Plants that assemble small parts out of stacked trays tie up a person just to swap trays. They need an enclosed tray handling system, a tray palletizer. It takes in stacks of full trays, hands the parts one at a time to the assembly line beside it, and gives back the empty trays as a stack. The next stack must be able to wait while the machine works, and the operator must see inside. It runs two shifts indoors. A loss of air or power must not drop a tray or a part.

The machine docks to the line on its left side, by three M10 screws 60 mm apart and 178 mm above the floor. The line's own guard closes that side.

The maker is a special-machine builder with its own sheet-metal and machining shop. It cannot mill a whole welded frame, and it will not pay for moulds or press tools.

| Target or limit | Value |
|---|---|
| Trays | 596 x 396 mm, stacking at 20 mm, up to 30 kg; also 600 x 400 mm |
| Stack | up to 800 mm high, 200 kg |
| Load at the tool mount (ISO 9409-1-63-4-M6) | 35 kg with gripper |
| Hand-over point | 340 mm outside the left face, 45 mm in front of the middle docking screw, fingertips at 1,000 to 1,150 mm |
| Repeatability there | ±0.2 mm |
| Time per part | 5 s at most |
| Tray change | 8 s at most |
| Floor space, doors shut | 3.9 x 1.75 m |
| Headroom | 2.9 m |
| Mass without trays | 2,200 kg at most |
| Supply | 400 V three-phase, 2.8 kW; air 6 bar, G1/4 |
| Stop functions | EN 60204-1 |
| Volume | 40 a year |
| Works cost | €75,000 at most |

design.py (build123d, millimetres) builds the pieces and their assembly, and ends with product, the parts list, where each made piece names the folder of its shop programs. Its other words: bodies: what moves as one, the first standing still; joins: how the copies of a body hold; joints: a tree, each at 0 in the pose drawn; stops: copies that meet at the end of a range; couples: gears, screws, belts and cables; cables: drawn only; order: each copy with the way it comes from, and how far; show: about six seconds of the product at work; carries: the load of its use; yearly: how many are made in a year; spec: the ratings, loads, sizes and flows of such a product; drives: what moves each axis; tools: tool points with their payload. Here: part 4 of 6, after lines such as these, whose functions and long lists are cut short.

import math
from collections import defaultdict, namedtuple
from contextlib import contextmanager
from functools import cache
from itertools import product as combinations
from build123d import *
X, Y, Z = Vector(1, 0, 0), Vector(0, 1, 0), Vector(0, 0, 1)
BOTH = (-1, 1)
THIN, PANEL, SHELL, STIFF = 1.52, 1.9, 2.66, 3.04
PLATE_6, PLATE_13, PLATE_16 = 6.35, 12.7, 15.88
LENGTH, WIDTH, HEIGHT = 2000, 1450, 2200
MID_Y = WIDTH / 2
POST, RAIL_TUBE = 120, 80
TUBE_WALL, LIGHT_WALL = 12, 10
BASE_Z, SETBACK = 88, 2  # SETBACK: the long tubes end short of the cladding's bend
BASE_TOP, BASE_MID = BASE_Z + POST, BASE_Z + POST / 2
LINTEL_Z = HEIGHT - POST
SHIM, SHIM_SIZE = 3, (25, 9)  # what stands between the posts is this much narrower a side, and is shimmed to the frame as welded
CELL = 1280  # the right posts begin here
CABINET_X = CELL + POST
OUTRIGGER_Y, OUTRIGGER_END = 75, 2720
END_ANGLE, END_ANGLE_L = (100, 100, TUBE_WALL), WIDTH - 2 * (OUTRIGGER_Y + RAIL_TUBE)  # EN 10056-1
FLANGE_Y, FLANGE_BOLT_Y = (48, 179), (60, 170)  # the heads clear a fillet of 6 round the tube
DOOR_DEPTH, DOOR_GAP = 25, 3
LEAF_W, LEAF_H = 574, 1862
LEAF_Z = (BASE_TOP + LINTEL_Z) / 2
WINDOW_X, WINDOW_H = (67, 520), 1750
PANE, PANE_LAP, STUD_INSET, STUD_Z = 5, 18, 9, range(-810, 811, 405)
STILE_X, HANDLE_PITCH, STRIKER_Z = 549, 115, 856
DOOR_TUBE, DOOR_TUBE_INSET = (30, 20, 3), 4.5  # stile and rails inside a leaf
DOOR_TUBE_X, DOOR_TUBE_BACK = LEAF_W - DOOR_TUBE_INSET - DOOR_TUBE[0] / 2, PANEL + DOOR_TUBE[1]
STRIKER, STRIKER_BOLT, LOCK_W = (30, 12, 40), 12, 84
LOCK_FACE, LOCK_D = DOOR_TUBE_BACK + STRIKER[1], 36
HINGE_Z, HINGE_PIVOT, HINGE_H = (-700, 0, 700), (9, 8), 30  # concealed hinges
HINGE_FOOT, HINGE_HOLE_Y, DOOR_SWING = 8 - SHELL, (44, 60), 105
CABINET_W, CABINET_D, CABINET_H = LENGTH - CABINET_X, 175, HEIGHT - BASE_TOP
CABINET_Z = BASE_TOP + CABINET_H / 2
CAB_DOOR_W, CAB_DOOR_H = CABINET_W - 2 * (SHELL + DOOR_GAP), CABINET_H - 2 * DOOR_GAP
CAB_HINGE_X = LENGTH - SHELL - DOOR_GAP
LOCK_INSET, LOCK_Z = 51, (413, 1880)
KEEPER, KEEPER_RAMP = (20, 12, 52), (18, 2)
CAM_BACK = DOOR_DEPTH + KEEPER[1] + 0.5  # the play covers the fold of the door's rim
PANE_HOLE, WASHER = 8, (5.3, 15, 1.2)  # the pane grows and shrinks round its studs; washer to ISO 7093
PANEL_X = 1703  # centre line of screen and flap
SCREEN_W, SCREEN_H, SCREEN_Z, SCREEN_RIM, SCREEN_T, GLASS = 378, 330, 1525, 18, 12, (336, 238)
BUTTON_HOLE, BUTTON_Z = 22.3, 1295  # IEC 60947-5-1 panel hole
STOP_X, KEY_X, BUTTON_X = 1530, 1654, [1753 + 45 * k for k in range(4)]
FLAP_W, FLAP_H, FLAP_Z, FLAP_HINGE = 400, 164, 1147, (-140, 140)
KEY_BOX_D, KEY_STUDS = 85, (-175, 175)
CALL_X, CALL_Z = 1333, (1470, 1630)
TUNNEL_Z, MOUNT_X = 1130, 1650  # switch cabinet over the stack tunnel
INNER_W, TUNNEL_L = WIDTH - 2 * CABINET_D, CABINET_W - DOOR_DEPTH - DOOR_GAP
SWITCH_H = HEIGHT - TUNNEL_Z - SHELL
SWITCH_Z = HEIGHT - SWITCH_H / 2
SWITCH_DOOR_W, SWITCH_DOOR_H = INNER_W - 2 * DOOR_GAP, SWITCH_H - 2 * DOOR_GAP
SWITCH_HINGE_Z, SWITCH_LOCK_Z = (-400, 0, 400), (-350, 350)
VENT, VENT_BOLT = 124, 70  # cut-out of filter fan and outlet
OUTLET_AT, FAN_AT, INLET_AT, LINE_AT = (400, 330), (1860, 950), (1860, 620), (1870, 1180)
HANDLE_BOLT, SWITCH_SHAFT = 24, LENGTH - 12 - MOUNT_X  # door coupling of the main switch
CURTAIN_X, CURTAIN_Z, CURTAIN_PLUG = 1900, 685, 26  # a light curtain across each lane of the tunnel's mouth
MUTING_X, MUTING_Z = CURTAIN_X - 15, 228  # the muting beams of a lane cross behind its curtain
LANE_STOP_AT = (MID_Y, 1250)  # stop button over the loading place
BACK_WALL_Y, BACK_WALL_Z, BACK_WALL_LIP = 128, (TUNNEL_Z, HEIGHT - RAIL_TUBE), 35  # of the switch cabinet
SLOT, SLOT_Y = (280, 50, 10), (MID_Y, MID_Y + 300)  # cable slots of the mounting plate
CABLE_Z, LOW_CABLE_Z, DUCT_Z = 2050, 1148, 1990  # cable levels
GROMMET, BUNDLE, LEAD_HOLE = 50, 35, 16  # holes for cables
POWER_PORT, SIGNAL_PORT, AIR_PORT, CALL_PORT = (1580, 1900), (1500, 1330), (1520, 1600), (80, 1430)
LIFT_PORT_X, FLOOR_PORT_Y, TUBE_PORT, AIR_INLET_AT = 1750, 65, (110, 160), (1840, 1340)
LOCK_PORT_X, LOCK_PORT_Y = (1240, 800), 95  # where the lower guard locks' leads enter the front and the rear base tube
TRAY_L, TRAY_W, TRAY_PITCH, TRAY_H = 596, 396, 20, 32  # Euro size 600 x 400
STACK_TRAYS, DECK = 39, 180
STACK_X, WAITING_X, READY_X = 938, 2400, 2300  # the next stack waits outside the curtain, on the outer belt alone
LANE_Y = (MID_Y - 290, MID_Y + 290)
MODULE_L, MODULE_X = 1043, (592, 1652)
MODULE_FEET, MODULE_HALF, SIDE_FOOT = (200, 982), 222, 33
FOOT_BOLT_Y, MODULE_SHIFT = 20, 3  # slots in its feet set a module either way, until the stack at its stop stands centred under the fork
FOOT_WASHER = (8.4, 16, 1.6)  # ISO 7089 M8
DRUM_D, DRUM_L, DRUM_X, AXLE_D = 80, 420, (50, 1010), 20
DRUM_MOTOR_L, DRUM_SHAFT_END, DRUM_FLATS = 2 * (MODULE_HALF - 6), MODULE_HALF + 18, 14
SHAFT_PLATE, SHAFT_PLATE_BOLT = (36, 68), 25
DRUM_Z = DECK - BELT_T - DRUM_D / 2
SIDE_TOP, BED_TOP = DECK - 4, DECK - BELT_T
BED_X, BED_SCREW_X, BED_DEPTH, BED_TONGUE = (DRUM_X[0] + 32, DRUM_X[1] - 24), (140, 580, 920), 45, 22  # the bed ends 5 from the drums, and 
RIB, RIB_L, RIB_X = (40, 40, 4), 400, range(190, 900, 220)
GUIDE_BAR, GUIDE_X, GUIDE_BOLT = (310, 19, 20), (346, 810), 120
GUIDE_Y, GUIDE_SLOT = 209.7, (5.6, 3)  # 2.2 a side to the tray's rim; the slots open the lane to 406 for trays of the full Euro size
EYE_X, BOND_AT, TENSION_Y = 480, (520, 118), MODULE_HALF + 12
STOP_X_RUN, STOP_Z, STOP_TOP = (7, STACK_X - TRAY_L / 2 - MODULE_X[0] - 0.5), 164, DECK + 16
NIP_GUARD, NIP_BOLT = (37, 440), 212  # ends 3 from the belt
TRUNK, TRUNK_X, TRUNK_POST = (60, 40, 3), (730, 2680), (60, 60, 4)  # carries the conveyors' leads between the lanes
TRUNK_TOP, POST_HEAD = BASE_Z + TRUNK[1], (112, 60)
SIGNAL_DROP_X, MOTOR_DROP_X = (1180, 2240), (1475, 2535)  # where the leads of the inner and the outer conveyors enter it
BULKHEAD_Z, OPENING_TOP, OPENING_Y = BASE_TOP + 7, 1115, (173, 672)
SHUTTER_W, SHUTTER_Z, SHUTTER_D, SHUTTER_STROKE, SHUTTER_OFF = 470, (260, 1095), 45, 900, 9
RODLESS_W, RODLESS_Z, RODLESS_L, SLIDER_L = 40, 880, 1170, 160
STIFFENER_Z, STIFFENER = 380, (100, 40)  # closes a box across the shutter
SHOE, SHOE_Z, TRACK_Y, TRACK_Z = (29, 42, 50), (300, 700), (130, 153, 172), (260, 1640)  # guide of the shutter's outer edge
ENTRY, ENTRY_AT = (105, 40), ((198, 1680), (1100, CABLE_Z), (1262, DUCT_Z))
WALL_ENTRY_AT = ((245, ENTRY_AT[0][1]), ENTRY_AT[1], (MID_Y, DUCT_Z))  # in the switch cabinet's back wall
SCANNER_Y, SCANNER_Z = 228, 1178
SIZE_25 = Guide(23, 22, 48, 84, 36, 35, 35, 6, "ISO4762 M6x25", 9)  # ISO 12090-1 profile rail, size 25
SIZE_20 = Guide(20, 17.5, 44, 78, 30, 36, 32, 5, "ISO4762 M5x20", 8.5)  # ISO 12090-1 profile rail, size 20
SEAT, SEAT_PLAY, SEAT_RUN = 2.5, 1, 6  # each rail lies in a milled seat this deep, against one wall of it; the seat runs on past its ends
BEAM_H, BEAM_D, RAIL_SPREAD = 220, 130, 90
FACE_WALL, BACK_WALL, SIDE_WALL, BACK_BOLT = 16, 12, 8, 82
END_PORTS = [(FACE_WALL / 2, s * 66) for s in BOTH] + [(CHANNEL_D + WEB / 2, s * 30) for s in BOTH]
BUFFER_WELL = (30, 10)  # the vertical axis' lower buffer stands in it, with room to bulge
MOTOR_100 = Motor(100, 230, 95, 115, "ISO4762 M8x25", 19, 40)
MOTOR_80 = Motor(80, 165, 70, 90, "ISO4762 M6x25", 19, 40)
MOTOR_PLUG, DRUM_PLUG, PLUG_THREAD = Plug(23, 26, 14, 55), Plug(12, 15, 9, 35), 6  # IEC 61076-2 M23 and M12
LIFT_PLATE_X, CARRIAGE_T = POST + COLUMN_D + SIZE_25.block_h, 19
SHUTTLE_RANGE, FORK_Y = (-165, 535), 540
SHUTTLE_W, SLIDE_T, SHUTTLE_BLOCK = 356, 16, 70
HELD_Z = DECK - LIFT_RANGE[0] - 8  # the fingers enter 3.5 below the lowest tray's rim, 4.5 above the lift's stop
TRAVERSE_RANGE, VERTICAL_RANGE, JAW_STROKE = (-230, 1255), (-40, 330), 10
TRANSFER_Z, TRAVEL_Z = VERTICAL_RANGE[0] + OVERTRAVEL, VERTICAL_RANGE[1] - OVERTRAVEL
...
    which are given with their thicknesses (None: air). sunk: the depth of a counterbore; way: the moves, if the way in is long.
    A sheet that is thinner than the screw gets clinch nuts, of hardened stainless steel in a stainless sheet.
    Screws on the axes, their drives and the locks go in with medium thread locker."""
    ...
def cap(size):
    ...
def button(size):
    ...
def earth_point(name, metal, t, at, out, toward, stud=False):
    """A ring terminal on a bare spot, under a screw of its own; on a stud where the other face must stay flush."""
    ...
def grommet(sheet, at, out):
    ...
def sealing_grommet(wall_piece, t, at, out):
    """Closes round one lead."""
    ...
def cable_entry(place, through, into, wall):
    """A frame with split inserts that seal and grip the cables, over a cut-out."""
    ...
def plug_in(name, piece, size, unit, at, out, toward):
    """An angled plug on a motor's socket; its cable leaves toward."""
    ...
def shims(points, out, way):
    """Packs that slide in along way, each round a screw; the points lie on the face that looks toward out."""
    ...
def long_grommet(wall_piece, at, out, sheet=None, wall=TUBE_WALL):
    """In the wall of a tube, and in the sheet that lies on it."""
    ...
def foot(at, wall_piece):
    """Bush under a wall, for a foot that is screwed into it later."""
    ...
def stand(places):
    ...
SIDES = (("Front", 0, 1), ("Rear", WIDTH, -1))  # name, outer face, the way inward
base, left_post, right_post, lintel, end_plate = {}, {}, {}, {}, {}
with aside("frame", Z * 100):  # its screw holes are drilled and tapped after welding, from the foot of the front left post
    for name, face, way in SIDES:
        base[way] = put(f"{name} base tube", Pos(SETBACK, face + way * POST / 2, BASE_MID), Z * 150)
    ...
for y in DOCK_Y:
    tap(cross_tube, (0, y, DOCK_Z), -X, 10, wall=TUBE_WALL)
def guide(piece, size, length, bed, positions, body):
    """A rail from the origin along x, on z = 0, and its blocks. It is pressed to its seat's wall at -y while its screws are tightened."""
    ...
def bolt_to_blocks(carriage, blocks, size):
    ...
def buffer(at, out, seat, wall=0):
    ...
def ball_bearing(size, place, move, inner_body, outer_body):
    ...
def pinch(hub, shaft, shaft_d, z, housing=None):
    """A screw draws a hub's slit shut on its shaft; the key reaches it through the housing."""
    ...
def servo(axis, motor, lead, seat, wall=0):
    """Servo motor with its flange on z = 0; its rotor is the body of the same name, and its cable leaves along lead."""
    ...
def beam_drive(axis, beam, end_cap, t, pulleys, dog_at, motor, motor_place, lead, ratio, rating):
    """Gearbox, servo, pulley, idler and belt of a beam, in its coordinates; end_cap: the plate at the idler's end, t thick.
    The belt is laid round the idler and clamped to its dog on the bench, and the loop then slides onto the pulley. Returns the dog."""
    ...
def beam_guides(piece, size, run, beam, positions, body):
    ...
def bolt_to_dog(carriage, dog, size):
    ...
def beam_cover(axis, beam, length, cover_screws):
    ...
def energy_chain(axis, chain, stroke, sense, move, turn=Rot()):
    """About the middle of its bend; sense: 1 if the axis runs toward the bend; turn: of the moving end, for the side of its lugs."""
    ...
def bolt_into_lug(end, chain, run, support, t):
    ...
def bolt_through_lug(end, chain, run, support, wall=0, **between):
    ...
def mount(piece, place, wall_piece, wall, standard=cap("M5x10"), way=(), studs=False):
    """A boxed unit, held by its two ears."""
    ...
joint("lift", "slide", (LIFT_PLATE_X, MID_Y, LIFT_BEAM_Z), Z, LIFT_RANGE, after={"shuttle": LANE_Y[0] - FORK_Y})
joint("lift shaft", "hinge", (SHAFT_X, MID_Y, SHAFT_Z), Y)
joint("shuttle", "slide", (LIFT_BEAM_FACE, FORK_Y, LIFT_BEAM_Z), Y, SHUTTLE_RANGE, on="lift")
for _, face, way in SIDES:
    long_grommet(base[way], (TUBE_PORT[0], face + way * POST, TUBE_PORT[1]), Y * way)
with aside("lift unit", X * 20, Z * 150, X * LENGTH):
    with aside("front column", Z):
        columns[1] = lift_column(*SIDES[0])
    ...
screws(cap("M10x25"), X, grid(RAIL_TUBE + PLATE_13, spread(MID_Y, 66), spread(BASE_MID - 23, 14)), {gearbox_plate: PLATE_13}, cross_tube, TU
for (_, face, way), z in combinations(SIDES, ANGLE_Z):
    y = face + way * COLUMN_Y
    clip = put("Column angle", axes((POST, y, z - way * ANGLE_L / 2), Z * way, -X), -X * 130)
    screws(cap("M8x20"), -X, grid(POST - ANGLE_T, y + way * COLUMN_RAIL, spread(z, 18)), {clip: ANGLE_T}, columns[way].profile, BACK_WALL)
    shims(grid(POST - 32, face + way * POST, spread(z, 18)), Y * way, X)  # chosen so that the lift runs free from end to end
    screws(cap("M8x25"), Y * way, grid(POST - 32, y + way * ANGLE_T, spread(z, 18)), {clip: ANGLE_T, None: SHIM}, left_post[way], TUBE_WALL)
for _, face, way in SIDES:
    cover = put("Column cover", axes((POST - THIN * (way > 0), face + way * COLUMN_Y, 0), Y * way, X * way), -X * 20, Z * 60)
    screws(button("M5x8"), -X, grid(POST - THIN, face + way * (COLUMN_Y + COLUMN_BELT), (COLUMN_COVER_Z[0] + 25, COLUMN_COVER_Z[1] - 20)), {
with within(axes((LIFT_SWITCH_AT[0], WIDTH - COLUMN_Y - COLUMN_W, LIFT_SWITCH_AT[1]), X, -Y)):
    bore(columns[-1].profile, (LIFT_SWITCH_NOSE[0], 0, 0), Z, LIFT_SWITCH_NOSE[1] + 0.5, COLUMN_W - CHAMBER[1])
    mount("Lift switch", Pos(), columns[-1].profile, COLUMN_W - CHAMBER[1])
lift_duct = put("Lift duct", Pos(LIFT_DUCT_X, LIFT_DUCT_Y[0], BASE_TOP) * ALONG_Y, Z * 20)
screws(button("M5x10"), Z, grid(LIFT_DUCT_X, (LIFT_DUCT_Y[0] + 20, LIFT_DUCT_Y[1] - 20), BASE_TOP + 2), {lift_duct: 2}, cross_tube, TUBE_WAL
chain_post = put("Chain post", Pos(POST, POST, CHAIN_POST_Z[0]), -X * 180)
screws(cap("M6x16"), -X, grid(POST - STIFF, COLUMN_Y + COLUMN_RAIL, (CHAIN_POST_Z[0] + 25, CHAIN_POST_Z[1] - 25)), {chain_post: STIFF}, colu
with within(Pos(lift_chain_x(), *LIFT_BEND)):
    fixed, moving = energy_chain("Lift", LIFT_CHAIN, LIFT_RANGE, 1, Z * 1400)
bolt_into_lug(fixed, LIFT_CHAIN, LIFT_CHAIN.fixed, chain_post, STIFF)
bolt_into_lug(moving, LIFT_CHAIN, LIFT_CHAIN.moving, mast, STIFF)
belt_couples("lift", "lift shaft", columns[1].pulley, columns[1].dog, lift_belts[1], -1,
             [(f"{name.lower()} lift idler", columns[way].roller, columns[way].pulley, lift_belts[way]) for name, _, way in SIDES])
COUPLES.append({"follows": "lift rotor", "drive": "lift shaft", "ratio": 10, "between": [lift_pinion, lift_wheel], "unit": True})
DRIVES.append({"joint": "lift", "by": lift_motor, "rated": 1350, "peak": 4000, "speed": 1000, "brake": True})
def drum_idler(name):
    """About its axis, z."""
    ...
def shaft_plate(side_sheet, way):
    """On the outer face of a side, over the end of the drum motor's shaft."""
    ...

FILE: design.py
def conveyor(name, gap_side, inner, beds, move):
    """A module about its lane's middle; gap_side: the way to the gap between the lanes, where its leads run."""
    wall, flange = MODULE_HALF + STIFF, MODULE_HALF + FOOT_BOLT_Y
    with aside(name, move):
        sides = {-1: put_sheet("Front conveyor side", Pos(0, -MODULE_HALF, BASE_Z), Z)}
        holders = {-1: shaft_plate(sides[-1], -1)}
        with aside(f"{name} bed", Y * 20):
            bed = put_sheet("Slider bed", Pos(BED_X[0], 0, BED_TOP), Z)
            ribs = put_all("Bed rib", [axes((x, -RIB_L / 2, BED_TOP - STIFF), Y, -Z) for x in RIB_X], -Z * 50)
        join("weld", bed, *ribs)  # TIG stitches
        screws(button("M6x12"), -Y, grid(BED_SCREW_X, -wall, BED_TOP - 28), {sides[-1]: STIFF}, bed, STIFF)
        with within(axes((DRUM_X[0], 0, DRUM_Z), X, Y)), aside(f"{name} idler", Z * 50):
            shell, axle = drum_idler(f"{name} idler")
        motor_place = axes((DRUM_X[1], 0, DRUM_Z), X, Y * gap_side)
        motor = put("Drum motor shaft", motor_place, Y * 30), put("Drum motor shell", motor_place, body=name)
        loop = put("Conveyor belt", axes((DRUM_X[0], 0, DRUM_Z), X, Y), Y * 480)
        with aside(f"{name} rear side", Y * 50):
            sides[1] = put_sheet("Rear conveyor side", Pos(0, MODULE_HALF, BASE_Z), Z)
            holders[1] = shaft_plate(sides[1], 1)
        screws(button("M6x12"), Y, grid(BED_SCREW_X, wall, BED_TOP - 28), {sides[1]: STIFF}, bed, STIFF)
        for way in BOTH:
            screws(cap("M6x60"), -X, [(0, way * TENSION_Y, DRUM_Z)], {sides[way]: STIFF, None: DRUM_X[0] - AXLE_D / 2 - STIFF}, axle, AXLE_D)  # tensions the belt
            flat = Vector(DRUM_X[1] + DRUM_FLATS / 2, way * (wall + PLATE_13 / 2), DRUM_Z)
            tap(holders[way], flat + X * (SHAFT_PLATE[0] - DRUM_FLATS) / 2, X, 5, wall=(SHAFT_PLATE[0] - DRUM_FLATS) / 2)
            put("Set screw", facing(flat + X * 6, X), X * 20)
            for x in GUIDE_X:
                put("Side guide", Pos(x, way * GUIDE_Y, BED_TOP) * Rot(0, 0, 90 + 90 * way), Z * 10)
                screws(button("M5x25"), Z, grid(spread(x, GUIDE_BOLT), way * GUIDE_Y, BED_TOP + GUIDE_BAR[2]), {None: GUIDE_BAR[2]}, bed, STIFF)
        eye = put("Photocell", axes((EYE_X, gap_side * wall, BED_TOP), X * -gap_side, Y * gap_side), Y * gap_side * 40)
        screws(cap("M4x25"), Y * gap_side, grid(EYE_X, gap_side * (wall + 13), (BED_TOP - 23, BED_TOP - 13)), {eye: 13, sides[gap_side]: STIFF}, bed, STIFF)
        earth_point(name, sides[gap_side], STIFF, (BOND_AT[0], gap_side * wall, BOND_AT[1]), Y * gap_side, Z)
        if inner:
            stop = put("Stack stop", Pos(STOP_X_RUN[0], 0, STOP_Z), Z * 60)
            for way in BOTH:
                screws(button("M6x12"), Y * way, grid((STOP_X_RUN[0] + 8, STOP_X_RUN[1] - 8), way * (wall + STIFF), STOP_Z), {stop: STIFF}, sides[way], STIFF)
    for way, (x, (support, t)) in combinations(BOTH, zip(MODULE_FEET, beds)):
        put("Conveyor washer", Pos(x, way * flange, BASE_Z + STIFF), Z * 10)
        screws(cap("M8x16"), Z, [(x, way * flange, BASE_Z + STIFF + FOOT_WASHER[2])], {None: STIFF + FOOT_WASHER[2]}, support, t)
    plug_in(f"{name} motor", "Drum motor plug", DRUM_PLUG, motor[0], (DRUM_X[1], gap_side * DRUM_SHAFT_END, DRUM_Z), Y * gap_side, -X)
    joint(name, "hinge", (DRUM_X[1], 0, DRUM_Z), Y)
    COUPLES.append({"follows": f"{name} idler", "drive": name, "between": [shell, motor[1]], "belt": loop})
    DRIVES.append({"joint": name, "by": motor, "rated": 32, "peak": 50, "speed": 205})


LANES = [(name.lower(), y, way) for (name, _, way), y in zip(SIDES, LANE_Y)]
for name, y, way in LANES:
    with within(Pos(MODULE_X[0], y, 0)):
        conveyor(f"{name} inner conveyor", way, True, [(s, LIGHT_WALL) for s in sleepers[:2]], X * 1450)
with aside("outrigger", X * 100):
    end_angle = put("End angle", Pos(OUTRIGGER_END, OUTRIGGER_Y + RAIL_TUBE, BASE_Z - END_ANGLE[2]) * ALONG_Y, Z)
    outrigger_feet = grid(OUTRIGGER_END - 55, spread(MID_Y, MID_Y - OUTRIGGER_Y - RAIL_TUBE / 2), BASE_Z)
    flanges, outrigger_arms = {}, []
    for (_, face, way), at in zip(SIDES, outrigger_feet):
        arm = put("Outrigger tube", Pos(LENGTH + PLATE_13, at[1], BASE_MID), Z * 150)
        flanges[way] = put("Outrigger flange", axes((LENGTH, face, BASE_MID), Z * -way, X), -X * 20)
        join("weld", arm, end_angle, flanges[way])
        foot(at, arm)
        outrigger_arms.append(arm)
    stand(outrigger_feet)
    for arm, (_, y, _) in zip(outrigger_arms, outrigger_feet):
        join("press", arm, put("Outrigger plug", axes((OUTRIGGER_END, y, BASE_MID), Y, X), X * 20))
for _, face, way in SIDES:
    screws(cap("M8x25"), X, grid(LENGTH + PLATE_13, [face + way * y for y in FLANGE_BOLT_Y], spread(BASE_MID, 35)), {flanges[way]: PLATE_13}, end_plate[way], PLATE_13)
for name, y, way in LANES:
    with within(Pos(MODULE_X[1], y, 0)):
        conveyor(f"{name} outer conveyor", way, False, [(sleepers[2], LIGHT_WALL), (end_angle, END_ANGLE[2])], Z * 200)
    angle_top = BASE_Z - END_ANGLE[2] + END_ANGLE[1]
    guard = put("Nip guard", Pos(OUTRIGGER_END, y, angle_top), Z * 10)
    screws(button("M5x10"), Z, grid(OUTRIGGER_END - END_ANGLE[2] / 2, spread(y, NIP_BOLT), angle_top + STIFF), {guard: STIFF}, end_angle)
with aside("trunk", Z * 120, X * LENGTH):
    trunk = put("Trunk", Pos(TRUNK_X[0], MID_Y, BASE_Z + TRUNK[1] / 2), Z)
    trunk_post = put("Trunk post", Pos(CURTAIN_X, MID_Y, TRUNK_TOP) * UPRIGHT, Z * 20)
    post_head = put("Post head", Pos(CURTAIN_X, MID_Y, TUNNEL_Z - PLATE_6), Z * 20)
    join("weld", trunk_post, trunk, post_head)  # MAG fillets
    bore(trunk, (CURTAIN_X, MID_Y, TRUNK_TOP), Z, GROMMET, TRUNK[2])
    for x in SIGNAL_DROP_X + MOTOR_DROP_X:
        long_grommet(trunk, (x, MID_Y, TRUNK_TOP), Z, wall=TRUNK[2])
    for x, way in zip(TRUNK_X, BOTH):
        join("press", trunk, put("Trunk plug", axes((x, MID_Y, BASE_Z + TRUNK[1] / 2), Y, X * way), X * way * 20))
for support, t, x in [*((sleeper, LIGHT_WALL, place_of(sleeper).position.X - 30) for sleeper in sleepers), (end_angle, END_ANGLE[2], TRUNK_X[1] - 35)]:
    bore(trunk, (x, MID_Y, TRUNK_TOP), Z, 12, TRUNK[2])
    screws(button("M6x12"), Z, [(x, MID_Y, BASE_Z + TRUNK[2])], {trunk: TRUNK[2]}, support, t, way=[Z * 130])

# ================================================================ layout: trays
# A stack weighs 200 kg at most, so that heavy trays make a lower stack. Both belts of a lane run together, and only when its working place is empty or is to be emptied.
for x, (lane, y, _) in combinations((STACK_X, WAITING_X), LANES):
    name, clear = f"{lane} {'stack' if x == STACK_X else 'waiting stack'}", OUTRIGGER_END + TRAY_L - x
    with riding(name), aside(name, Z * 40, X * clear):
        stack = [put("Tray", Pos(x, y, DECK + k * TRAY_PITCH), Z * TRAY_H) for k in range(STACK_TRAYS)]
    for below, tray in zip(stack, stack[1:]):
        join("rests", tray, below)
    opened = {"after": {f"{lane} shutter": SHUTTER_STROKE, f"{lane} waiting stack": OUTRIGGER_END + TRAY_L - WAITING_X}} if x == STACK_X else {}
    joint(name, "slide", (x, y, DECK), X, (min(0, READY_X - x), clear - (TRAY_L + 20) * (x == STACK_X)), loose=True, **opened)
CLAMPS = [j for j in JOINTS if j["name"].startswith("clamp")]
put("Tray", Pos(STACK_X, FORK_Y, HELD_Z), -Z * 60, Y * (LANE_Y[0] - FORK_Y), X * 1100, body="shuttle")
ORDER[-1]["aside"] = {copy: numbers(Vector(j["axis"]) * j["range"][1]) for j in CLAMPS for copy in BODIES[j["name"]]}  # the clamps stand open for it

# ================================================================ layout: bulkhead and shutters
with aside("bulkhead", Z * 2000):
    bulkhead = put_sheet("Bulkhead", Pos(CELL, MID_Y, BULKHEAD_Z), Z)
    for y, z in ENTRY_AT:
        cable_entry(axes((CELL, y, z), Y, -X), {}, bulkhead, SHELL)
    mount("Height scanner", axes((CELL, SCANNER_Y, SCANNER_Z), -Y, -X), bulkhead, SHELL)  # looks along the fork for parts that stand proud of their tray
for (name, face, way), (lane, _, _) in zip(SIDES, LANES):
    shims(grid(CELL + 24, face + way * POST, range(300, HEIGHT, 600)), Y * way, -X)
    screws(button("M6x16"), Y * way, grid(CELL + 24, face + way * (POST + SHIM + SHELL), range(300, HEIGHT, 600)), {bulkhead: SHELL, None: SHIM}, right_post[way], TUBE_WALL)
    y, body = MID_Y - way * (RODLESS_W / 2 + 2), f"{lane} shutter"
    slider_z, slider_face = SHUTTER_Z[1] - 20 - SLIDER_L / 2, y - way * (RODLESS_W / 2 + 12)
    upright = Rot(90 + 90 * way, 0, 0)  # the slider faces its lane
    cylinder = put("Shutter cylinder", Pos(CELL + SHELL, y, RODLESS_Z + RODLESS_L / 2) * upright * Pos(0, 0, -RODLESS_L / 2), X * 150)
    slider = put("Shutter slider", Pos(CELL + SHELL, y, slider_z) * upright * Pos(0, 0, -SLIDER_L / 2), body=body)
    screws(button("M6x12"), -X, grid(CELL, y, (RODLESS_Z + 12, RODLESS_Z + RODLESS_L / 2, RODLESS_Z + RODLESS_L - 12)), {bulkhead: SHELL}, cylinder)
    middle, edge, shoe_x = slider_face - way * SHUTTER_W / 2, slider_face - way * SHUTTER_W, CELL + SHELL + (SHOE[0] + 1) / 2
    with riding(body), aside(body, X * 150):
        shutter = put("Shutter", Pos(CELL + SHUTTER_OFF, middle, sum(SHUTTER_Z) / 2), Z)
        join("weld", shutter, put("Shutter stiffener", Pos(CELL + SHUTTER_OFF + THIN, middle, STIFFENER_Z), X * 50))  # TIG stitches
        for z in SHOE_Z:
            shoe = put("Shutter shoe", axes((shoe_x, edge, z), X, Y * -way), Y * -way * 20)
            screws(button("M5x20"), Y * way, grid(shoe_x + 5, edge + way * THIN, spread(z, 15)), {shutter: THIN}, shoe)
    screws(button("M5x10"), Y * -way, grid(CELL + SHELL + 28, slider_face - way * THIN, (slider_z - 60, slider_z, slider_z + 60)), {shutter: THIN}, slider)
    track = put_sheet("Shutter track", Pos(CELL + SHELL, face, sum(TRACK_Z) / 2) * Rot(90 - 90 * way, 0, 0), X * 60)
    screws(button("M5x8"), -X, grid(CELL, face + way * (TRACK_Y[0] + 10), range(TRACK_Z[0] + 30, TRACK_Z[1], 370)), {bulkhead: SHELL}, track, SHELL)
    joint(body, "slide", (CELL + SHELL + 28, slider_face, slider_z), Z, (0, SHUTTER_STROKE))
    DRIVES.append({"joint": body, "by": [cylinder, slider], "rated": 290, "peak": 290, "speed": 400})


# ================================================================ layout: gantry
def dowels(points, out, seat):
    """Pressed into a face that looks toward out; they stand one diameter proud."""
    d, length = FLANGE_PIN
    for point in points:
        bore(seat, point, out, d, length - d + 2, through=False, reamed=True)
    join("press", seat, *put_all("Flange pin", [facing(Vector(point) + out * d, -out) for point in points], out * 20))


def diamond_pin(point, out, seat):
    """Lies along x from the spigot or dowel that centres a joint, and only sets its angle."""
    d, length = DIAMOND_SHANK
    bore(seat, point, out, d, length + 2, through=False, reamed=True)
    join("press", seat, put("Diamond pin", axes(point, X, out), out * 20))


def dowel_holes(copy, points, out):
    """For a piece that slips onto them."""
    for point in points:
        bore(copy, point, out, FLANGE_PIN[0], FLANGE_PIN[0] + 1, through=False, reamed=True)


def tool():
    """Changer, gripper and fingers, about the tool's axis; returns the changer's master side."""
    flange = put("Tool flange", Pos(0, 0, FLANGE_Z), -Z * 10)
    screws(cap("M6x30"), -Z, grid((-40, 0, 40), SLIDE_Y + SLIDE_T / 2 - TOOL_Y, FLANGE_Z), {flange: FOOT_T}, slide, sunk=7)
    disc_top = FLANGE_Z - sum(CHANGER_H)
    robot_pin, tool_pin = ([(FLANGE_PCD / 2, 0, z)] for z in (FLANGE_Z, disc_top))
    upper_pins, lower_pins = (grid(spread(0, NECK_PIN), 0, z) for z in (DISC_Z, GRIPPER_Z))
    diamond_pin(robot_pin[0], -Z, flange)
    master, tool_side = put("Changer master", Pos(0, 0, FLANGE_Z), -Z * 30), put("Changer tool side", Pos(0, 0, FLANGE_Z - CHANGER_H[0]))
    dowel_holes(master, robot_pin, Z)
    screws(cap("M6x30"), Z, bolt_square(FLANGE_PCD, SLIDE_Z[0]), {flange: FOOT_T}, master)
    with aside("gripper disc", -Z * 20):
        disc = put("Gripper disc", Pos(0, 0, DISC_Z), Z)
        diamond_pin(tool_pin[0], Z, disc)
    dowel_holes(tool_side, tool_pin, -Z)
    screws(cap("M6x16"), -Z, bolt_square(FLANGE_PCD, DISC_Z), {disc: DISC_H}, tool_side, sunk=6.5)
    with aside("gripper", -Z * 30):
        neck = put("Gripper neck", Pos(0, 0, GRIPPER_Z), Z)
        for (first, second), out in ((upper_pins, Z), (lower_pins, -Z)):
            dowels([first], out, neck)
            diamond_pin(second, out, neck)
        gripper = put("Gripper", Pos(0, 0, GRIPPER_Z), -Z * 20)
        jaws = {way: put("Gripper jaw", Pos(way * PIN_X, 0, JAW_Z[0]) * Rot(0, 0, 90 - 90 * way), body=name) for name, way in JAWS}
        dowel_holes(gripper, lower_pins, Z)
        for name, way in JAWS:
            at = Vector(way * PIN_X, 0, JAW_Z[0])
            finger = put("Gripper finger", Pos(at), -Z * 15, body=name)
            tap(jaws[way], at, -Z, *FINGER_STUD[:2])
            bore(finger, at + Vector(0, PIN_D / 2, -20), Y, 6, PIN_D)  # for a tommy bar; the stud goes in with thread locker
            joint(name, "slide", at, X * -way, (0, JAW_STROKE))
            DRIVES.append({"joint": name, "by": [gripper, jaws[way]], "rated": 450, "peak": 540, "speed": 100})
    dowel_holes(disc, upper_pins, -Z)
    screws(cap("M6x90"), -Z, grid(0, spread(0, NECK_BOLT), JAW_Z[1]), {gripper: GRIPPER_Z - JAW_Z[1], neck: DISC_Z - GRIPPER_Z}, disc, DISC_H, sunk=59)
    return master


def dampers(carriage):
    """Two shock absorbers toward each end, on the back of the carriage; in the gantry beam's coordinates. Returns them in pairs."""
    back, found = -SIZE_25.block_h, []
    for way, tip, x in zip(BOTH, DAMPER_TIPS, HOLDER_X):
        with within(axes((x - BEAM_X, back - HOLDER_SUNK, DAMPER_Z), X * way, Y)):
            holder, axis_z = put("Damper holder", Pos(), Z * 20), HOLDER_SUNK + DAMPER_OFF
            screws(cap("M6x20"), -Z, grid(HOLDER_BOLTS, 0, HOLDER_SUNK - CARRIAGE_T), {carriage: CARRIAGE_T - HOLDER_SUNK}, holder, sunk=6.5)
            found.append([])
            for hand in BOTH:
                y = hand * DAMPER_PITCH / 2
                tap(holder, (HOLDER[0] / 2, y, axis_z), X, DAMPER_D, wall=HOLDER[0], pitch=1.5)
                found[-1].append(put("Damper", facing((abs(tip - x), y, axis_z), X), X * (DAMPER_L + 5)))
                tap(holder, (0, hand * HOLDER[1] / 2, axis_z), Y * hand, DAMPER_LOCK[0], wall=(HOLDER[1] - DAMPER_PITCH - DAMPER_D) / 2)
                put("Damper set screw", facing((0, y + hand * (DAMPER_D / 2 + DAMPER_LOCK[1]), axis_z), Y * hand), Y * hand * 20)
    return found


JAWS = (("left jaw", -1), ("right jaw", 1))
GANTRY_BEAM = Pos(BEAM_X, BEAM_Y, BEAM_Z)
VERTICAL = Pos(TOOL_X, CARRIAGE_Y, 0)
VERTICAL_TOP = VERTICAL_Z + VERTICAL_L
VERTICAL_PORTS = [(s * x, y) for s in BOTH for x, y in ((75, -MAST_WEB / 2), (VERTICAL_SPREAD, FACE_WALL / 2 - MAST_D))]
VERTICAL_MOTOR_PLACE = Pos(TOOL_X, SCREW_Y, VERTICAL_TOP + SLIDE_T) * ALONG_Y
TRAVERSE_MOTOR_PLACE = Pos(0, 0, TRAVERSE_GEAR_L) * Rot(0, 0, -90)
TROUGH_Y = BEAM_Y + BEAM_D / 2
TRAVERSE_BEND_Z = BEAM_Z + BEAM_H / 2 + TROUGH_T + sleeve(TRAVERSE_CHAIN)[0] / 2 + TRAVERSE_CHAIN.radius
VERTICAL_BEND_Y = CARRIAGE_Y - sleeve(VERTICAL_CHAIN)[0] / 2 - VERTICAL_CHAIN.radius
HOOD_PORT = (662, 1480)
brackets = []
for post, x, way in ((left_post[-1], POST, 1), (right_post[-1], CELL, -1)):
    corner = (x, BEAM_Y + BEAM_D + BRACKET_FOOT_T, BEAM_Z)
    with aside(f"beam bracket {len(brackets) + 1}", X * way * 320, Y * 450):
        arm = put("Bracket arm", axes(corner, Y, X) * Pos(0, 0, min(0, way * PLATE_16)), Z)
        pad = put("Bracket foot", axes(corner, X * way, -Y), -Y * 20)
    join("weld", arm, pad)  # MAG fillet
    screws(cap("M12x30"), X * way, grid(x + way * PLATE_16, (BRACKET_REACH - 62, BRACKET_REACH - 22), spread(BEAM_Z + BRACKET_RISE, BRACKET_BOLT)), {arm: PLATE_16}, post, TUBE_WALL)
    brackets.append((post, arm, pad, x, way))
joint("traverse", "slide", (TOOL_X, BEAM_Y, BEAM_Z), X, TRAVERSE_RANGE, after={"vertical": TRAVEL_Z})
joint("vertical", "slide", (TOOL_X, CARRIAGE_Y - MAST_D, sum(VERTICAL_BLOCK_Z) / 2), Z, VERTICAL_RANGE, on="traverse")
with aside("gantry", -Y * 380, -X * 1400):
    with within(GANTRY_BEAM):
        gantry_beam = put("Gantry beam", Pos(), Z)
        blocks = beam_guides("Traverse rail", SIZE_25, TRAVERSE_RAIL, gantry_beam, [x - BEAM_X for x in CARRIAGE_BLOCKS], "traverse")
        end_cap = put("Beam end plate", axes((-PLATE_13, 0, 0), Y, X), -X * 20)
        screws(cap("M6x25"), -X, [(-PLATE_13, *port) for port in END_PORTS], {end_cap: PLATE_13}, gantry_beam)
        dog = beam_drive("Traverse", gantry_beam, end_cap, PLATE_13, TRAVERSE_PULLEYS, TRAVERSE_DOG - BEAM_X,
                         MOTOR_100, TRAVERSE_MOTOR_PLACE, -Z, -5, {"rated": 710, "peak": 2100, "speed": 2000})
        beam_cover("Traverse", gantry_beam, BEAM_L, (30, 250, 790, 1180, 1570, 1950))
        with riding("traverse"), aside("carriage", -Y * 120):
            carriage = put("Carriage plate", axes((CARRIAGE_X[0] - BEAM_X, -SIZE_25.block_h, 0), X, -Y), Z)
            absorbers = dampers(carriage)
        bolt_to_blocks(carriage, blocks, SIZE_25)
        bolt_to_dog(carriage, dog, SIZE_25)
        for way, u, end, pair in zip(BOTH, (TRAVERSE_RAIL[0], sum(TRAVERSE_RAIL)), TRAVERSE_RANGE, absorbers):
            with within(axes((u + way * STOP_BAR[0] / 2, -SEAT, 0), X, -Y)):
                bar = put("Stop bar", Pos(), Z * 40)
                screws(cap("M8x35"), Z, grid(0, [s * v for s in BOTH for v in STOP_BAR_BOLTS], STOP_BAR[2]), {bar: STOP_BAR[2]}, gantry_beam, FACE_WALL + SEAT, 9)
            for absorber in pair:
                STOPS.append({"joint": "traverse", "at": end, "between": [absorber, bar]})
        troughs, chain_seat = {}, TRAVERSE_BEND_X + TRAVERSE_CHAIN.fixed[1] - LUG_L / 2 - BEAM_X
        for way in BOTH:
            with within(Pos((BEAM_L - TROUGH_L) / 2, BEAM_D / 2, way * BEAM_H / 2) * Rot(90 - 90 * way, 0, 0)):
                troughs[way] = put("Beam trough", Pos(), Z * 20)
                rows = [30, 650, TROUGH_L - 30] + [chain_seat - (BEAM_L - TROUGH_L) / 2] * (way < 0)
                screws(button("M5x10"), Z, grid(rows, spread(0, (sleeve(TRAVERSE_CHAIN)[1] + CHAIN_LUG) / 2), TROUGH_T), {troughs[way]: TROUGH_T}, gantry_beam, SIDE_WALL)
    with riding("traverse"):
        with within(VERTICAL), aside("vertical profile", -Y * 20):
            profile = put("Vertical profile", Pos(0, 0, VERTICAL_Z), Z)
            slide_blocks = []
            for x in spread(0, VERTICAL_SPREAD):
                with within(axes((x, -MAST_D, VERTICAL_Z), Z, -Y)):
                    slide_blocks += guide("Vertical rail", SIZE_20, VERTICAL_L, profile, [z - VERTICAL_Z for z in VERTICAL_BLOCK_Z], "vertical")
        screws(cap("M8x30"), -Y, grid(spread(TOOL_X, 25), CARRIAGE_Y - MAST_WEB, spread(BEAM_Z, 58)), {profile: MAST_WEB}, carriage, CARRIAGE_T)
        with within(Pos(TOOL_X, SCREW_Y, 0)):
            with aside("ball screw", -Y * 100):
                spindle = put("Ball screw", Pos(0, 0, VERTICAL_Z), Z, body="vertical rotor")
                ball_nut = put("Ball nut", Pos(0, 0, NUT_Z + NUT_BLOCK[2]), body="vertical")
                nut_housing = put("Nut housing", Pos(0, 0, NUT_Z), -Z * 120, body="vertical")
                flange_z = NUT_Z + NUT_BLOCK[2] + 8
                screws(button("M6x20"), Z, bolt_square(NUT_PCD, flange_z) + grid(about(NUT_PCD), 0, flange_z), {ball_nut: 8}, nut_housing)  # DIN 69051, pattern 1
                support = put("Screw support", Pos(0, 0, SUPPORT_Z), Z * 110)
                support_sleeve = put("Support sleeve", Pos(0, 0, SUPPORT_Z), body="vertical rotor")
                upper = buffer((BUFFER_X, 0, SUPPORT_Z), -Z, support)
                inner, _ = ball_bearing(6002, Pos(0, 0, VERTICAL_Z - FLOATING_W), -Z * 15, "vertical rotor", "traverse")
            screws(cap("M6x60"), -Y, grid(spread(0, 26), -12, spread(SUPPORT_Z + SUPPORT_H / 2, 10)), {support: SCREW_HEIGHT + 12}, profile, MAST_WEB)
            with aside("bearing plate", -Z * 40):
                bearing_plate = put("Bearing plate", Pos(0, CARRIAGE_Y - SCREW_Y, VERTICAL_Z), Z)
                lower = buffer((BUFFER_X, 0, VERTICAL_Z - BUFFER_WELL[1]), Z, bearing_plate, CARRIAGE_T - BUFFER_WELL[1])
            coupling = put("Coupling", Pos(0, 0, COUPLING_Z) * HALF_TURN, Z * 70, body="vertical rotor")
        with within(VERTICAL):
            screws(cap("M6x25"), -Z, [(*port, VERTICAL_Z - CARRIAGE_T) for port in VERTICAL_PORTS], {bearing_plate: CARRIAGE_T}, profile, sunk=6.5)
            motor_plate = put("Motor plate", Pos(0, 0, VERTICAL_TOP), Z * 20)
            screws(cap("M6x25"), Z, [(*port, VERTICAL_TOP + SLIDE_T) for port in VERTICAL_PORTS], {motor_plate: SLIDE_T}, profile, sunk=6.5)
        with within(VERTICAL_MOTOR_PLACE):
            vertical_motor = servo("Vertical", MOTOR_80, -Y, motor_plate, SLIDE_T)
        with within(place_of(coupling)):
            pinch(coupling, spindle, 15, 8)
            pinch(coupling, vertical_motor[1], MOTOR_80.shaft, 42)
        with within(axes((VERTICAL_BEND[0], VERTICAL_BEND_Y, VERTICAL_BEND[1]), -Y, Z)):
            fixed, moving = energy_chain("Vertical", VERTICAL_CHAIN, VERTICAL_RANGE, 1, Z * 450)
        bolt_through_lug(fixed, VERTICAL_CHAIN, VERTICAL_CHAIN.fixed, carriage)
        with riding("vertical"):
            with aside("slide", -Z * 300):
                slide = put("Slide plate", axes((TOOL_X, SLIDE_Y + SLIDE_T, SLIDE_Z[0]), X, -Y), Z)
                with within(Pos(TOOL_X, TOOL_Y, 0)):
                    changer = tool()
            bolt_to_blocks(slide, slide_blocks, SIZE_20)
            screws(cap("M6x25"), -Y, grid(spread(TOOL_X, 35), SLIDE_Y, spread(NUT_Z + NUT_BLOCK[2] / 2, 13)), {slide: SLIDE_T}, nut_housing, sunk=6.5)
        bolt_through_lug(moving, VERTICAL_CHAIN, VERTICAL_CHAIN.moving, slide)
        with aside("hood", -Y * 280):
            hood = put("Gantry hood", Pos(TOOL_X, CARRIAGE_Y, HOOD_SKIRT), Z)
            node = put("Valve node", axes((HOOD_STEP[0] - HOOD_T, sum(NODE_Y) / 2, sum(NODE_Z) / 2), -Y, -X), -X * 20)
            screws(button("M5x12"), X, grid(HOOD_STEP[0], spread(HOOD_PORT[0], 28), spread(HOOD_PORT[1] + 20, 60)), {hood: HOOD_T}, node)
            bore(hood, (HOOD_STEP[0], *HOOD_PORT), X, 50, HOOD_T)
        screws(button("M5x12"), X, grid(TOOL_X + MAST_W / 2 + HOOD_GAP + HOOD_T, CARRIAGE_Y - 29, HOOD_RIGHT_Z), {hood: HOOD_T}, profile, SIDE_WALL + HOOD_GAP)
        screws(button("M5x12"), -X, grid(CARRIAGE_X[0] - HOOD_T, CARRIAGE_Y + CARRIAGE_T / 2, HOOD_LEFT_Z), {hood: HOOD_T}, carriage)
    with within(axes((TRAVERSE_BEND_X, TROUGH_Y, TRAVERSE_BEND_Z), Z, -X)):
        fixed, moving = energy_chain("Traverse", TRAVERSE_CHAIN, TRAVERSE_RANGE, -1, X * 100)
    bolt_through_lug(fixed, TRAVERSE_CHAIN, TRAVERSE_CHAIN.fixed, gantry_beam, SIDE_WALL, **{troughs[1]: TROUGH_T})
    with riding("traverse"), within(Pos(CARRIAGE_X[1] - 35, CARRIAGE_Y, TRAVERSE_BEND_Z + TRAVERSE_CHAIN.radius - sleeve(TRAVERSE_CHAIN)[0] / 2)):
        chain_bracket = put("Traverse chain bracket", Pos(), X * 100)
        screws(cap("M6x16"), Y, grid(spread(0, 22), STIFF, -78), {chain_bracket: STIFF}, profile, MAST_WEB)
    bolt_into_lug(moving, TRAVERSE_CHAIN, TRAVERSE_CHAIN.moving, chain_bracket, STIFF)
for post, arm, pad, x, way in brackets:
    screws(cap("M8x30"), Y, grid([x + way * u for u in (50, 115)], BEAM_Y + BEAM_D + BRACKET_FOOT_T, spread(BEAM_Z, BACK_BOLT)), {pad: BRACKET_FOOT_T}, gantry_beam, BACK_WALL)
    for at in map(Vector, grid(x + way * PLATE_16, BRACKET_REACH - 42, spread(BEAM_Z + BRACKET_RISE, BRACKET_DOWEL))):  # dowels take the gantry's moment
        bore(arm, at, X * way, BRACKET_PIN[0], PLATE_16, reamed=True)
        bore(post, at - X * way * PLATE_16, X * way, BRACKET_PIN[0], TUBE_WALL, reamed=True)
        join("press", put("Bracket pin", facing(at, X * -way), X * way * 35), arm, post)
join("press", spindle, inner, support_sleeve)
STOPS.extend({"joint": "vertical", "at": end, "between": [nut_housing, rubber]} for end, rubber in zip(VERTICAL_RANGE, (lower, upper)))
COUPLES.append({"follows": "vertical rotor", "drive": "vertical", "ratio": -360 / LEAD, "between": [spindle, ball_nut], "unit": True})
DRIVES.append({"joint": "vertical", "by": vertical_motor, "rated": 900, "peak": 2700, "speed": 1000, "brake": True})

# ================================================================ layout: cabinets and their electrics
with aside("back wall", X * 620):
    back_wall = put_sheet("Back wall", Pos(CABINET_X, MID_Y, 0), Z)
    for y, z in WALL_ENTRY_AT:
        cable_entry(axes((CABINET_X - PANEL, y, z), Y, -X), {}, back_wall, PANEL)
    earth_point("back wall", back_wall, PANEL, (CABINET_X, 450, 1290), X, -Z)
screws(button("M6x12"), -Z, grid(CABINET_X - 22, (300, 580, 870, 1180), BACK_WALL_Z[1] - PANEL), {back_wall: PANEL}, roof_beams[2], LIGHT_WALL)
cabinets = {}
for (name, face, way), piece in zip(SIDES, ("Operator cabinet", "Air cabinet")):
    cabinets[way] = put_sheet(piece, Pos(CABINET_X + CABINET_W / 2, face, BASE_TOP) * Rot(0, 0, 90 - 90 * way), Y * -way * 200)
    screws(button("M8x16"), Z, grid((1450, 1700, 1900), face + way * 70, BASE_TOP + SHELL), {cabinets[way]: SHELL}, base[way], TUBE_WALL)
    screws(button("M6x12"), X, grid(CABINET_X + SHELL, face + way * 90, (700, 1400, 2100)), {cabinets[way]: SHELL}, right_post[way], TUBE_WALL)
    screws(button("M5x8"), X, grid(CABINET_X + SHELL, face + way * (BACK_WALL_Y + 20), (1180, 1620, 2060)), {cabinets[way]: SHELL}, back_wall, PANEL)
tunnel_roof = put_sheet("Tunnel roof", Pos(CABINET_X + TUNNEL_L / 2, MID_Y, TUNNEL_Z), X * 620)
for _, face, way in SIDES:
    screws(button("M5x8"), Y * way, grid((1450, 1700, 1920), face + way * (CABINET_D + SHELL), TUNNEL_Z + 20), {tunnel_roof: SHELL}, cabinets[way], SHELL)
earth_point("tunnel roof", tunnel_roof, SHELL, (MOUNT_X + 150, 1105, TUNNEL_Z + SHELL), Z, -X)
screws(button("M5x8"), X, grid(CABINET_X + SHELL, (260, MID_Y, 1190), TUNNEL_Z + 20), {tunnel_roof: SHELL}, back_wall, PANEL)
cable_entry(Pos(CURTAIN_X, MID_Y, TUNNEL_Z + SHELL), {tunnel_roof: SHELL}, post_head, PLATE_6)
for _, face, way in SIDES:
    outer_y, inner_y = face + way * CABINET_D, MID_Y - way * TRUNK_POST[0] / 2
    mount("Curtain receiver", axes((CURTAIN_X, outer_y, CURTAIN_Z), X * -way, Y * way), cabinets[way], SHELL)
    mount("Curtain sender", axes((CURTAIN_X, inner_y, CURTAIN_Z), X * way, Y * -way), trunk_post, TRUNK_POST[2])
    mount("Muting arm", axes((MUTING_X, outer_y, MUTING_Z), Z, Y * way), cabinets[way], SHELL)
    reflector = put("Muting reflector", axes((MUTING_X, inner_y, MUTING_Z), X, Y * -way), Y * -way * 20)
    screws(cap("M5x12"), Y * -way, grid(spread(CURTAIN_X, 15), inner_y - way * 6, MUTING_Z), {reflector: 6}, trunk_post, TRUNK_POST[2], way=[Y * -way * 25, X * 200])
    for y in (outer_y + way * CURTAIN_PLUG, inner_y - way * CURTAIN_PLUG):
        sealing_grommet(tunnel_roof, SHELL, (CURTAIN_X, y, TUNNEL_Z + SHELL), Z)
earth_point("frame", roof_beams[2], LIGHT_WALL, (CABINET_X, 310, HEIGHT - RAIL_TUBE / 2), X, -Z)
for (_, face, way), x in zip(SIDES, (POWER_PORT[0], LIFT_PORT_X)):
    long_grommet(base[way], (x, face + way * FLOOR_PORT_Y, BASE_TOP), Z, cabinets[way])
long_grommet(right_post[1], (CABINET_X, *CALL_PORT), X, cabinets[1])

POWER_Z, DUCT_ROWS, CONTROL_Z, TERMINAL_Z = 1745, (1670, 1410), 1540, 1290  # the power units stand on POWER_Z
STRAP_X, STRAP_Z = 1880, 800  # earth straps of the side cabinets' doors
POWER_ROW = {"Main switch": [300], "Mains filter": [440], "Braking resistor": [540], "Inverter": [640, 700, 760, 820], "Servo drive": [900, 980, 1060, 1140]}
RAIL_ROWS = {
    CONTROL_Z: {"Circuit breaker": [300, 360, 420], "Contactor": [500, 560], "Power supply": [660], "Controller": [840], "Safety controller": [1020]},
    TERMINAL_Z: {"Terminal strip": [460, 960]},
}
with aside("mounting plate", X * 420):
    mounting_plate = put_sheet("Mounting plate", Pos(MOUNT_X, MID_Y, SWITCH_Z), Z)
    join("press", mounting_plate, *put_all("Slot guard", [axes((MOUNT_X, y, CABLE_Z), Y, X) for y in SLOT_Y], X * 10))
    for piece, ys in POWER_ROW.items():
        for y in ys:
            mount(piece, axes((MOUNT_X, y, POWER_Z + DEVICES[piece][1] / 2), Y, X), mounting_plate, STIFF)
    for z, row in RAIL_ROWS.items():
        din_rail = put("Din rail", axes((MOUNT_X, MID_Y - DIN_L / 2, z), Y, X), X * 20)
        screws(button("M5x8"), X, grid(MOUNT_X + 1, (MID_Y - 470, MID_Y, MID_Y + 470), z), {din_rail: 1}, mounting_plate, STIFF)
        for piece, ys in row.items():
            join("clamp", din_rail, *(put(piece, axes((MOUNT_X, y, z), Y, X), Y * (MID_Y + DIN_L - y)) for y in ys))  # each one slides on from the rail's end, and a spring clip holds it
    for z in DUCT_ROWS:
        wiring_duct = put("Cabinet duct", axes((MOUNT_X, CABINET_DUCT_Y[0], z), Y, X), X * 20)
        screws(button("M5x8"), X, grid(MOUNT_X + 2, (MID_Y - 475, MID_Y + 5, MID_Y + 485), z), {wiring_duct: 2}, mounting_plate, STIFF)
for _, face, way in SIDES:
    screws(button("M5x8"), Y * way, grid(MOUNT_X - 25, face + way * (CABINET_D + STIFF), (1220, 1660, 2110)), {mounting_plate: STIFF}, cabinets[way], SHELL)
for (_, face, way), ports in zip(SIDES, ((POWER_PORT, SIGNAL_PORT), (AIR_PORT, (LIFT_PORT_X, CABLE_Z)))):
    for x, z in ports:
        grommet(cabinets[way], (x, face + way * (CABINET_D - SHELL), z), Y * -way)
earth_point("mains", mounting_plate, STIFF, (MOUNT_X, 205, 1330), X, Z)
earth_point("mounting plate", mounting_plate, STIFF, (MOUNT_X, 220, 1185), X, Z)
for name, face, way in SIDES:
    earth_point(f"{name.lower()} cabinet", cabinets[way], SHELL, (MOUNT_X + 60, face + way * CABINET_D, 1185), Y * way, Z)
    earth_point(f"{name.lower()} door strap", cabinets[way], SHELL, (STRAP_X, face + way * (CABINET_D - SHELL), STRAP_Z), Y * -way, -Z, stud=True)
AIR_UNIT_AT, VALVE_BLOCK_AT = (1800, 1400), (1520, 1400)
for piece, (x, z) in (("Air unit", AIR_UNIT_AT), ("Valve block", VALVE_BLOCK_AT)):
    mount(piece, axes((x, WIDTH - CABINET_D + SHELL, z), -X, Y), cabinets[-1], SHELL, studs=True)

hangers = [put_sheet("Duct hanger", axes((x, WIDTH - POST, DUCT_Z - 30), X, -Y), -Y * 20) for x in HANGER_X]
roof_duct = put("Roof duct", axes((40, WIDTH - POST - STIFF, DUCT_Z), X, -Y), -Y * 20)
for x, hanger in zip(HANGER_X, hangers):
    screws(button("M6x12"), -Y, grid(spread(x, 40), WIDTH - POST - STIFF, DUCT_Z + HANGER[1] - 55), {hanger: STIFF}, lintel[-1], TUBE_WALL)
    screws(button("M5x8"), -Y, [(x, WIDTH - POST - STIFF - 2, DUCT_Z)], {roof_duct: 2}, hanger, STIFF)
bore(roof_duct, (LOCK_X, DUCT_LANE, DUCT_Z + DUCT[1] / 2), Z, 16, 2)
base_duct = put("Base duct", Pos(BASE_DUCT_X[0], LOCK_PORT_Y, BASE_TOP), -Y * 130)
screws(button("M5x10"), Z, grid((BASE_DUCT_X[0] + 60, BASE_DUCT_X[1] - 60), LOCK_PORT_Y, BASE_TOP + 2), {base_duct: 2}, base[1], TUBE_WALL, way=[Z * 90])
bore(base_duct, (LOCK_X, LOCK_PORT_Y - BASE_DUCT[0] / 2, BASE_TOP + BASE_DUCT[1] / 2), -Y, 16, 2)
for (_, face, way), x in zip(SIDES, LOCK_PORT_X):
    sealing_grommet(base[way], TUBE_WALL, (x, face + way * LOCK_PORT_Y, BASE_TOP), Z)


# ================================================================ layout: doors
CABINET_HINGE = ("Cabinet hinge frame leaf", "Cabinet hinge door leaf")


@contextmanager
def hung(name, piece, hinges, jamb, wall, leaves=("Hinge frame leaf", "Hinge door leaf"), lift=(), way=(X * 45,), **more):
    """A door in its own coordinates. What the caller puts goes on it before it is hung; lift: the move that takes its cams past their keepers."""
    with aside(name, *lift, -Y * 120):
        door = put_sheet(piece, Pos(), Z, body=name)
        pairs = [(put(leaves[0], Pos(0, 0, z), Y * 40), put(leaves[1], Pos(0, 0, z), body=name)) for z in hinges]
        join("weld", door, *(moving for _, moving in pairs))  # weld-on hinges, TIG tacks
        with riding(name):
            yield door
    for z, (fixed, _) in zip(hinges, pairs):
        if leaves == CABINET_HINGE:  # its foot is tapped, so that no nut stands on the cabinet's outer skin
            screws(button("M5x8"), -X, grid(-DOOR_GAP - wall, HINGE_HOLE_Y, z), {jamb: wall}, fixed, HINGE_FOOT)
        else:
            screws(cap("M5x12" if wall < TUBE_WALL else "M5x16"), X, grid(HINGE_FOOT - DOOR_GAP, HINGE_HOLE_Y, z), {fixed: HINGE_FOOT}, jamb, wall, way=way)
    friction = {"holds_by": pairs[0]} if "Torque" in leaves[0] else {}
    joint(name, "hinge", (*HINGE_PIVOT, 0), -Z, (0, DOOR_SWING), **friction, **more)


def studded(door, points, piece, place):
    """A pane or keyboard on flush-head studs, inside a door."""
    pressed_in("Stud", door, PANEL, [Vector(point) + Y * PANEL for point in points], Y, 5)
    copy, backs = put(piece, place, Y * 30), [Vector(point) + Y * (PANEL + PANE) for point in points]
    for point in backs:
        bore(copy, point, Y, PANE_HOLE, PANE)
    put_all("Stud washer", [facing(point, Y) for point in backs], Y * 12)
    lock_nuts([point + Y * WASHER[2] for point in backs], Y)


def panel_fitting(piece, door, x, z, *parts):
    """A 22 mm fitting, its nut behind the door; parts: more pieces of the unit, each with its body."""
    with within(axes((x, 0, z), X, -Y)):
        bore(door, (0, 0, 0), Z, BUTTON_HOLE, PANEL)
        copies = [put(piece, Pos(), Z * 60), *(put(part, Pos(), body=body) for part, body in parts)]
        put("Panel nut", Pos(0, 0, -PANEL - 6), -Z * 50)
    return copies


def cam_locks(name, door, w, heights):
    for k, z in enumerate(heights, 1):
        body, back = f"{name} lock {k}", CAM_BACK + STIFF
        _, spindle = panel_fitting("Cam lock", door, w - LOCK_INSET, z, ("Lock spindle", body))
        put("Lock cam", axes((w - LOCK_INSET, back, z), X, -Y), Y * 10, body=body)
        screws(button("M6x12"), Y, [(w - LOCK_INSET, back, z)], {}, spindle)
        joint(body, "hinge", (w - LOCK_INSET, 0, z), Y, (0, 90))


def unlocked(name):
    return {f"{name} lock {k}": 90 for k in (1, 2)}


def keepers(w, heights, jamb, wall, piece="Lock keeper", **between):
    for z in heights:
        keeper = put(piece, axes((w + DOOR_GAP, DOOR_DEPTH + KEEPER[1] / 2, z), Z, -X), Z * 45)
        screws(cap("M5x30" if between else "M5x25"), -X, grid(w + DOOR_GAP - KEEPER[0], DOOR_DEPTH + KEEPER[1] / 2, spread(z, 18)), {keeper: KEEPER[0], **between}, jamb, wall)


def leaf_frame(leaf):
    """Tubes inside the closing edge, the head and the foot of a guard door; returns the stile."""
    (w, t, _), half = DOOR_TUBE, LEAF_H / 2 - DOOR_TUBE_INSET
    stile = put("Door stile", axes((DOOR_TUBE_X, PANEL + t / 2, -half), Z, Y), Y * 40)
    rails = put_all("Door rail", [axes((DOOR_TUBE_INSET, PANEL + t / 2, z), X, Y) for z in spread(0, half - w / 2)], Y * 40)
    join("weld", leaf, stile, *rails)  # TIG stitches to the skin, and a seam at each corner
    join("weld", stile, *rails)
    return stile


for name, face, way in SIDES:
    for beam, z, up in ((base[way], BASE_TOP, 1), (lintel[way], LINTEL_Z, -1)):
        with within(axes((LOCK_X, face + way * LOCK_FACE, z), X * way * up, Z * up)):
            magnet = put("Door lock", Pos(), -Y * 80)
            screws(cap("M6x16"), Z, grid(spread(0, LOCK_W / 2 + 11), LOCK_D / 2, 8), {magnet: 8}, beam, TUBE_WALL)
    for hand, jamb, x, toward in (("left", left_post[way], POST, 1), ("right", right_post[way], CELL, -1)):
        with within(axes((x + toward * DOOR_GAP, face, LEAF_Z), X * toward, Z * way * toward)):
            with hung(f"{name.lower()} {hand} door", "Door leaf", HINGE_Z, jamb, TUBE_WALL, way=(X * 380, Y * 170)) as leaf:
                stile, wall = leaf_frame(leaf), DOOR_TUBE[2]
                studs = grid((WINDOW_X[0] - STUD_INSET, WINDOW_X[1] + STUD_INSET), 0, STUD_Z)
                studded(leaf, studs, "Pane", axes((sum(WINDOW_X) / 2, PANEL, 0), Z, Y))
                handle = put("Door handle", Pos(STILE_X, 0, 0), -Y * 10)
                for z in about(HANDLE_PITCH):
                    bore(stile, (STILE_X, DOOR_TUBE_BACK, z), Y, 12, wall)
                screws(button("M6x16"), Y, grid(STILE_X, PANEL + wall, about(HANDLE_PITCH)), {stile: wall, leaf: PANEL}, handle, way=[Y * 40])
                screws(button("M5x8"), -Y, grid(STILE_X, 0, spread(0, STRIKER_Z)), {leaf: PANEL}, stile, wall)  # they hold the skin only
                for z in spread(0, STRIKER_Z):  # a striker's screws face its lock, and cannot be reached while the door is shut
                    striker = put("Door striker", Pos(DOOR_TUBE_X, DOOR_TUBE_BACK, z), Y * 30)
                    screws(cap("M4x12"), Y, grid(DOOR_TUBE_X, LOCK_FACE, spread(z, STRIKER_BOLT)), {striker: STRIKER[1]}, stile, wall, 4.5)
for z in CALL_Z:
    tap(right_post[1], (CALL_X, 0, z), -Y, 22, wall=TUBE_WALL, pitch=1.5)
put_all("Call button", [facing((CALL_X, 0, z), -Y) for z in CALL_Z], -Y * 40)

FLAP = axes((PANEL_X, 0, FLAP_Z - FLAP_H / 2), Z, -X)
heights = [on_operator_door(0, z)[1] for z in LOCK_Z]
with within(Pos(CAB_HINGE_X, 0, CABINET_Z) * Rot(0, 180, 0)):
    keepers(CAB_DOOR_W, heights, right_post[1], TUBE_WALL, **{cabinets[1]: SHELL})
    with hung("operator door", "Operator door", HINGE_Z, cabinets[1], SHELL, CABINET_HINGE, [-Z * 45], after=unlocked("operator door")) as door:
        earth_point("front door", door, PANEL, (CAB_HINGE_X - STRAP_X, PANEL, CABINET_Z - STRAP_Z), Y, Z, stud=True)
        with setting(frame=FLAP):
            keyboard_box = put_sheet("Keyboard box", Pos(), Y * 30)
            join("weld", keyboard_box, door)  # spot welds along both brims
            keepers(FLAP_H, [0], keyboard_box, SHELL, "Flap latch")
            with hung("keyboard flap", "Keyboard flap", FLAP_HINGE, keyboard_box, SHELL, ("Torque hinge frame leaf", "Torque hinge flap leaf")) as flap:
                studded(flap, grid(100, 0, KEY_STUDS), "Keyboard", axes((100, PANEL, 0), Z, Y))
        cam_locks("operator door", door, CAB_DOOR_W, heights)
        with setting(frame=Location()):
            screen_place = axes((PANEL_X, 0, SCREEN_Z), X, -Y)
            bezel = put("Screen bezel", screen_place, -Y * 70)
            join("glue", put("Screen glass", screen_place), bezel)  # bonded by the panel's maker
            screws(cap("M4x8"), Y, grid(spread(PANEL_X, (SCREEN_W - SCREEN_RIM) / 2), PANEL, spread(SCREEN_Z, 120)), {door: PANEL}, bezel)
            panel_fitting("Stop button", door, STOP_X, BUTTON_Z, ("Stop collar", None))
            panel_fitting("Key switch", door, KEY_X, BUTTON_Z)
            for x in BUTTON_X:
                panel_fitting("Push button", door, x, BUTTON_Z)
with within(Pos(CAB_HINGE_X, WIDTH, CABINET_Z) * HALF_TURN):
    heights = [z - CABINET_Z for z in LOCK_Z]
    keepers(CAB_DOOR_W, heights, right_post[-1], TUBE_WALL, **{cabinets[-1]: SHELL})
    with hung("service door", "Service door", HINGE_Z, cabinets[-1], SHELL, CABINET_HINGE, [Z * 45], after=unlocked("service door")) as door:
        earth_point("rear door", door, PANEL, (CAB_HINGE_X - STRAP_X, PANEL, STRAP_Z - CABINET_Z), Y, -Z, stud=True)
        cam_locks("service door", door, CAB_DOOR_W, heights)
with within(axes((LENGTH, WIDTH - CABINET_D - DOOR_GAP, SWITCH_Z), -Y, -Z)):
    keepers(SWITCH_DOOR_W, SWITCH_LOCK_Z, cabinets[1], SHELL)
    with hung("switch door", "Switch door", SWITCH_HINGE_Z, cabinets[-1], SHELL, lift=[-Z * 45], after=unlocked("switch door")) as door:
        join("glue", thread_on("Door seal", Pos(), "wound"), door)  # self-adhesive
        cam_locks("switch door", door, SWITCH_DOOR_W, SWITCH_LOCK_Z)
        panel_fitting("Stop button", door, WIDTH - CABINET_D - DOOR_GAP - LANE_STOP_AT[0], SWITCH_Z - LANE_STOP_AT[1], ("Stop collar", None))
        with within(axes((OUTLET_AT[0], 0, OUTLET_AT[1]), X, -Y)):
            outlet = put("Outlet filter", Pos(), Z * 30)
            screws(cap("M4x14"), Z, grid(spread(0, VENT_BOLT), spread(0, VENT_BOLT), 8), {outlet: 8}, door, PANEL)
        earth_point("switch door", door, PANEL, (110, PANEL, SWITCH_Z - 1330), Y, Z, stud=True)
    join("glue", put("Jamb seal", Pos(-DOOR_GAP, 0, 0), -Z * (SWITCH_H + 10)), cabinets[-1])  # self-adhesive, stuck on once the door hangs
with within(axes((LENGTH, POWER_ROW["Main switch"][0], POWER_Z + DEVICES["Main switch"][1] / 2), Y, X)), riding("switch door"):
    bore(door, (0, 0, 0), Z, BUTTON_HOLE, PANEL)
    switch_handle = put("Switch handle", Pos(), Z * 30)
    screws(cap("M4x14"), Z, grid(spread(0, HANDLE_BOLT), spread(0, HANDLE_BOLT), 8), {switch_handle: 8}, door, PANEL)

# ================================================================ layout: roof, plinths, claddings
ROOF_TOP = HEIGHT + STIFF
cell_roof = put("Cell roof", Pos(0, 0, HEIGHT), Z * 20)
with aside("cabinet roof", Z * 50):
    cabinet_roof = put_sheet("Cabinet roof", Pos(CABINET_X, 0, HEIGHT), Z)
    for piece, at in (("Air inlet", AIR_INLET_AT), ("Line socket", LINE_AT)):
        bore(cabinet_roof, (*at, ROOF_TOP), Z, BUTTON_HOLE, STIFF)
        put(piece, Pos(*at, ROOF_TOP), Z * 40)
        put("Panel nut", Pos(*at, HEIGHT - 6), -Z * 40)
    earth_point("roof", cabinet_roof, STIFF, (1800, 1250, HEIGHT), -Z, -X, stud=True)
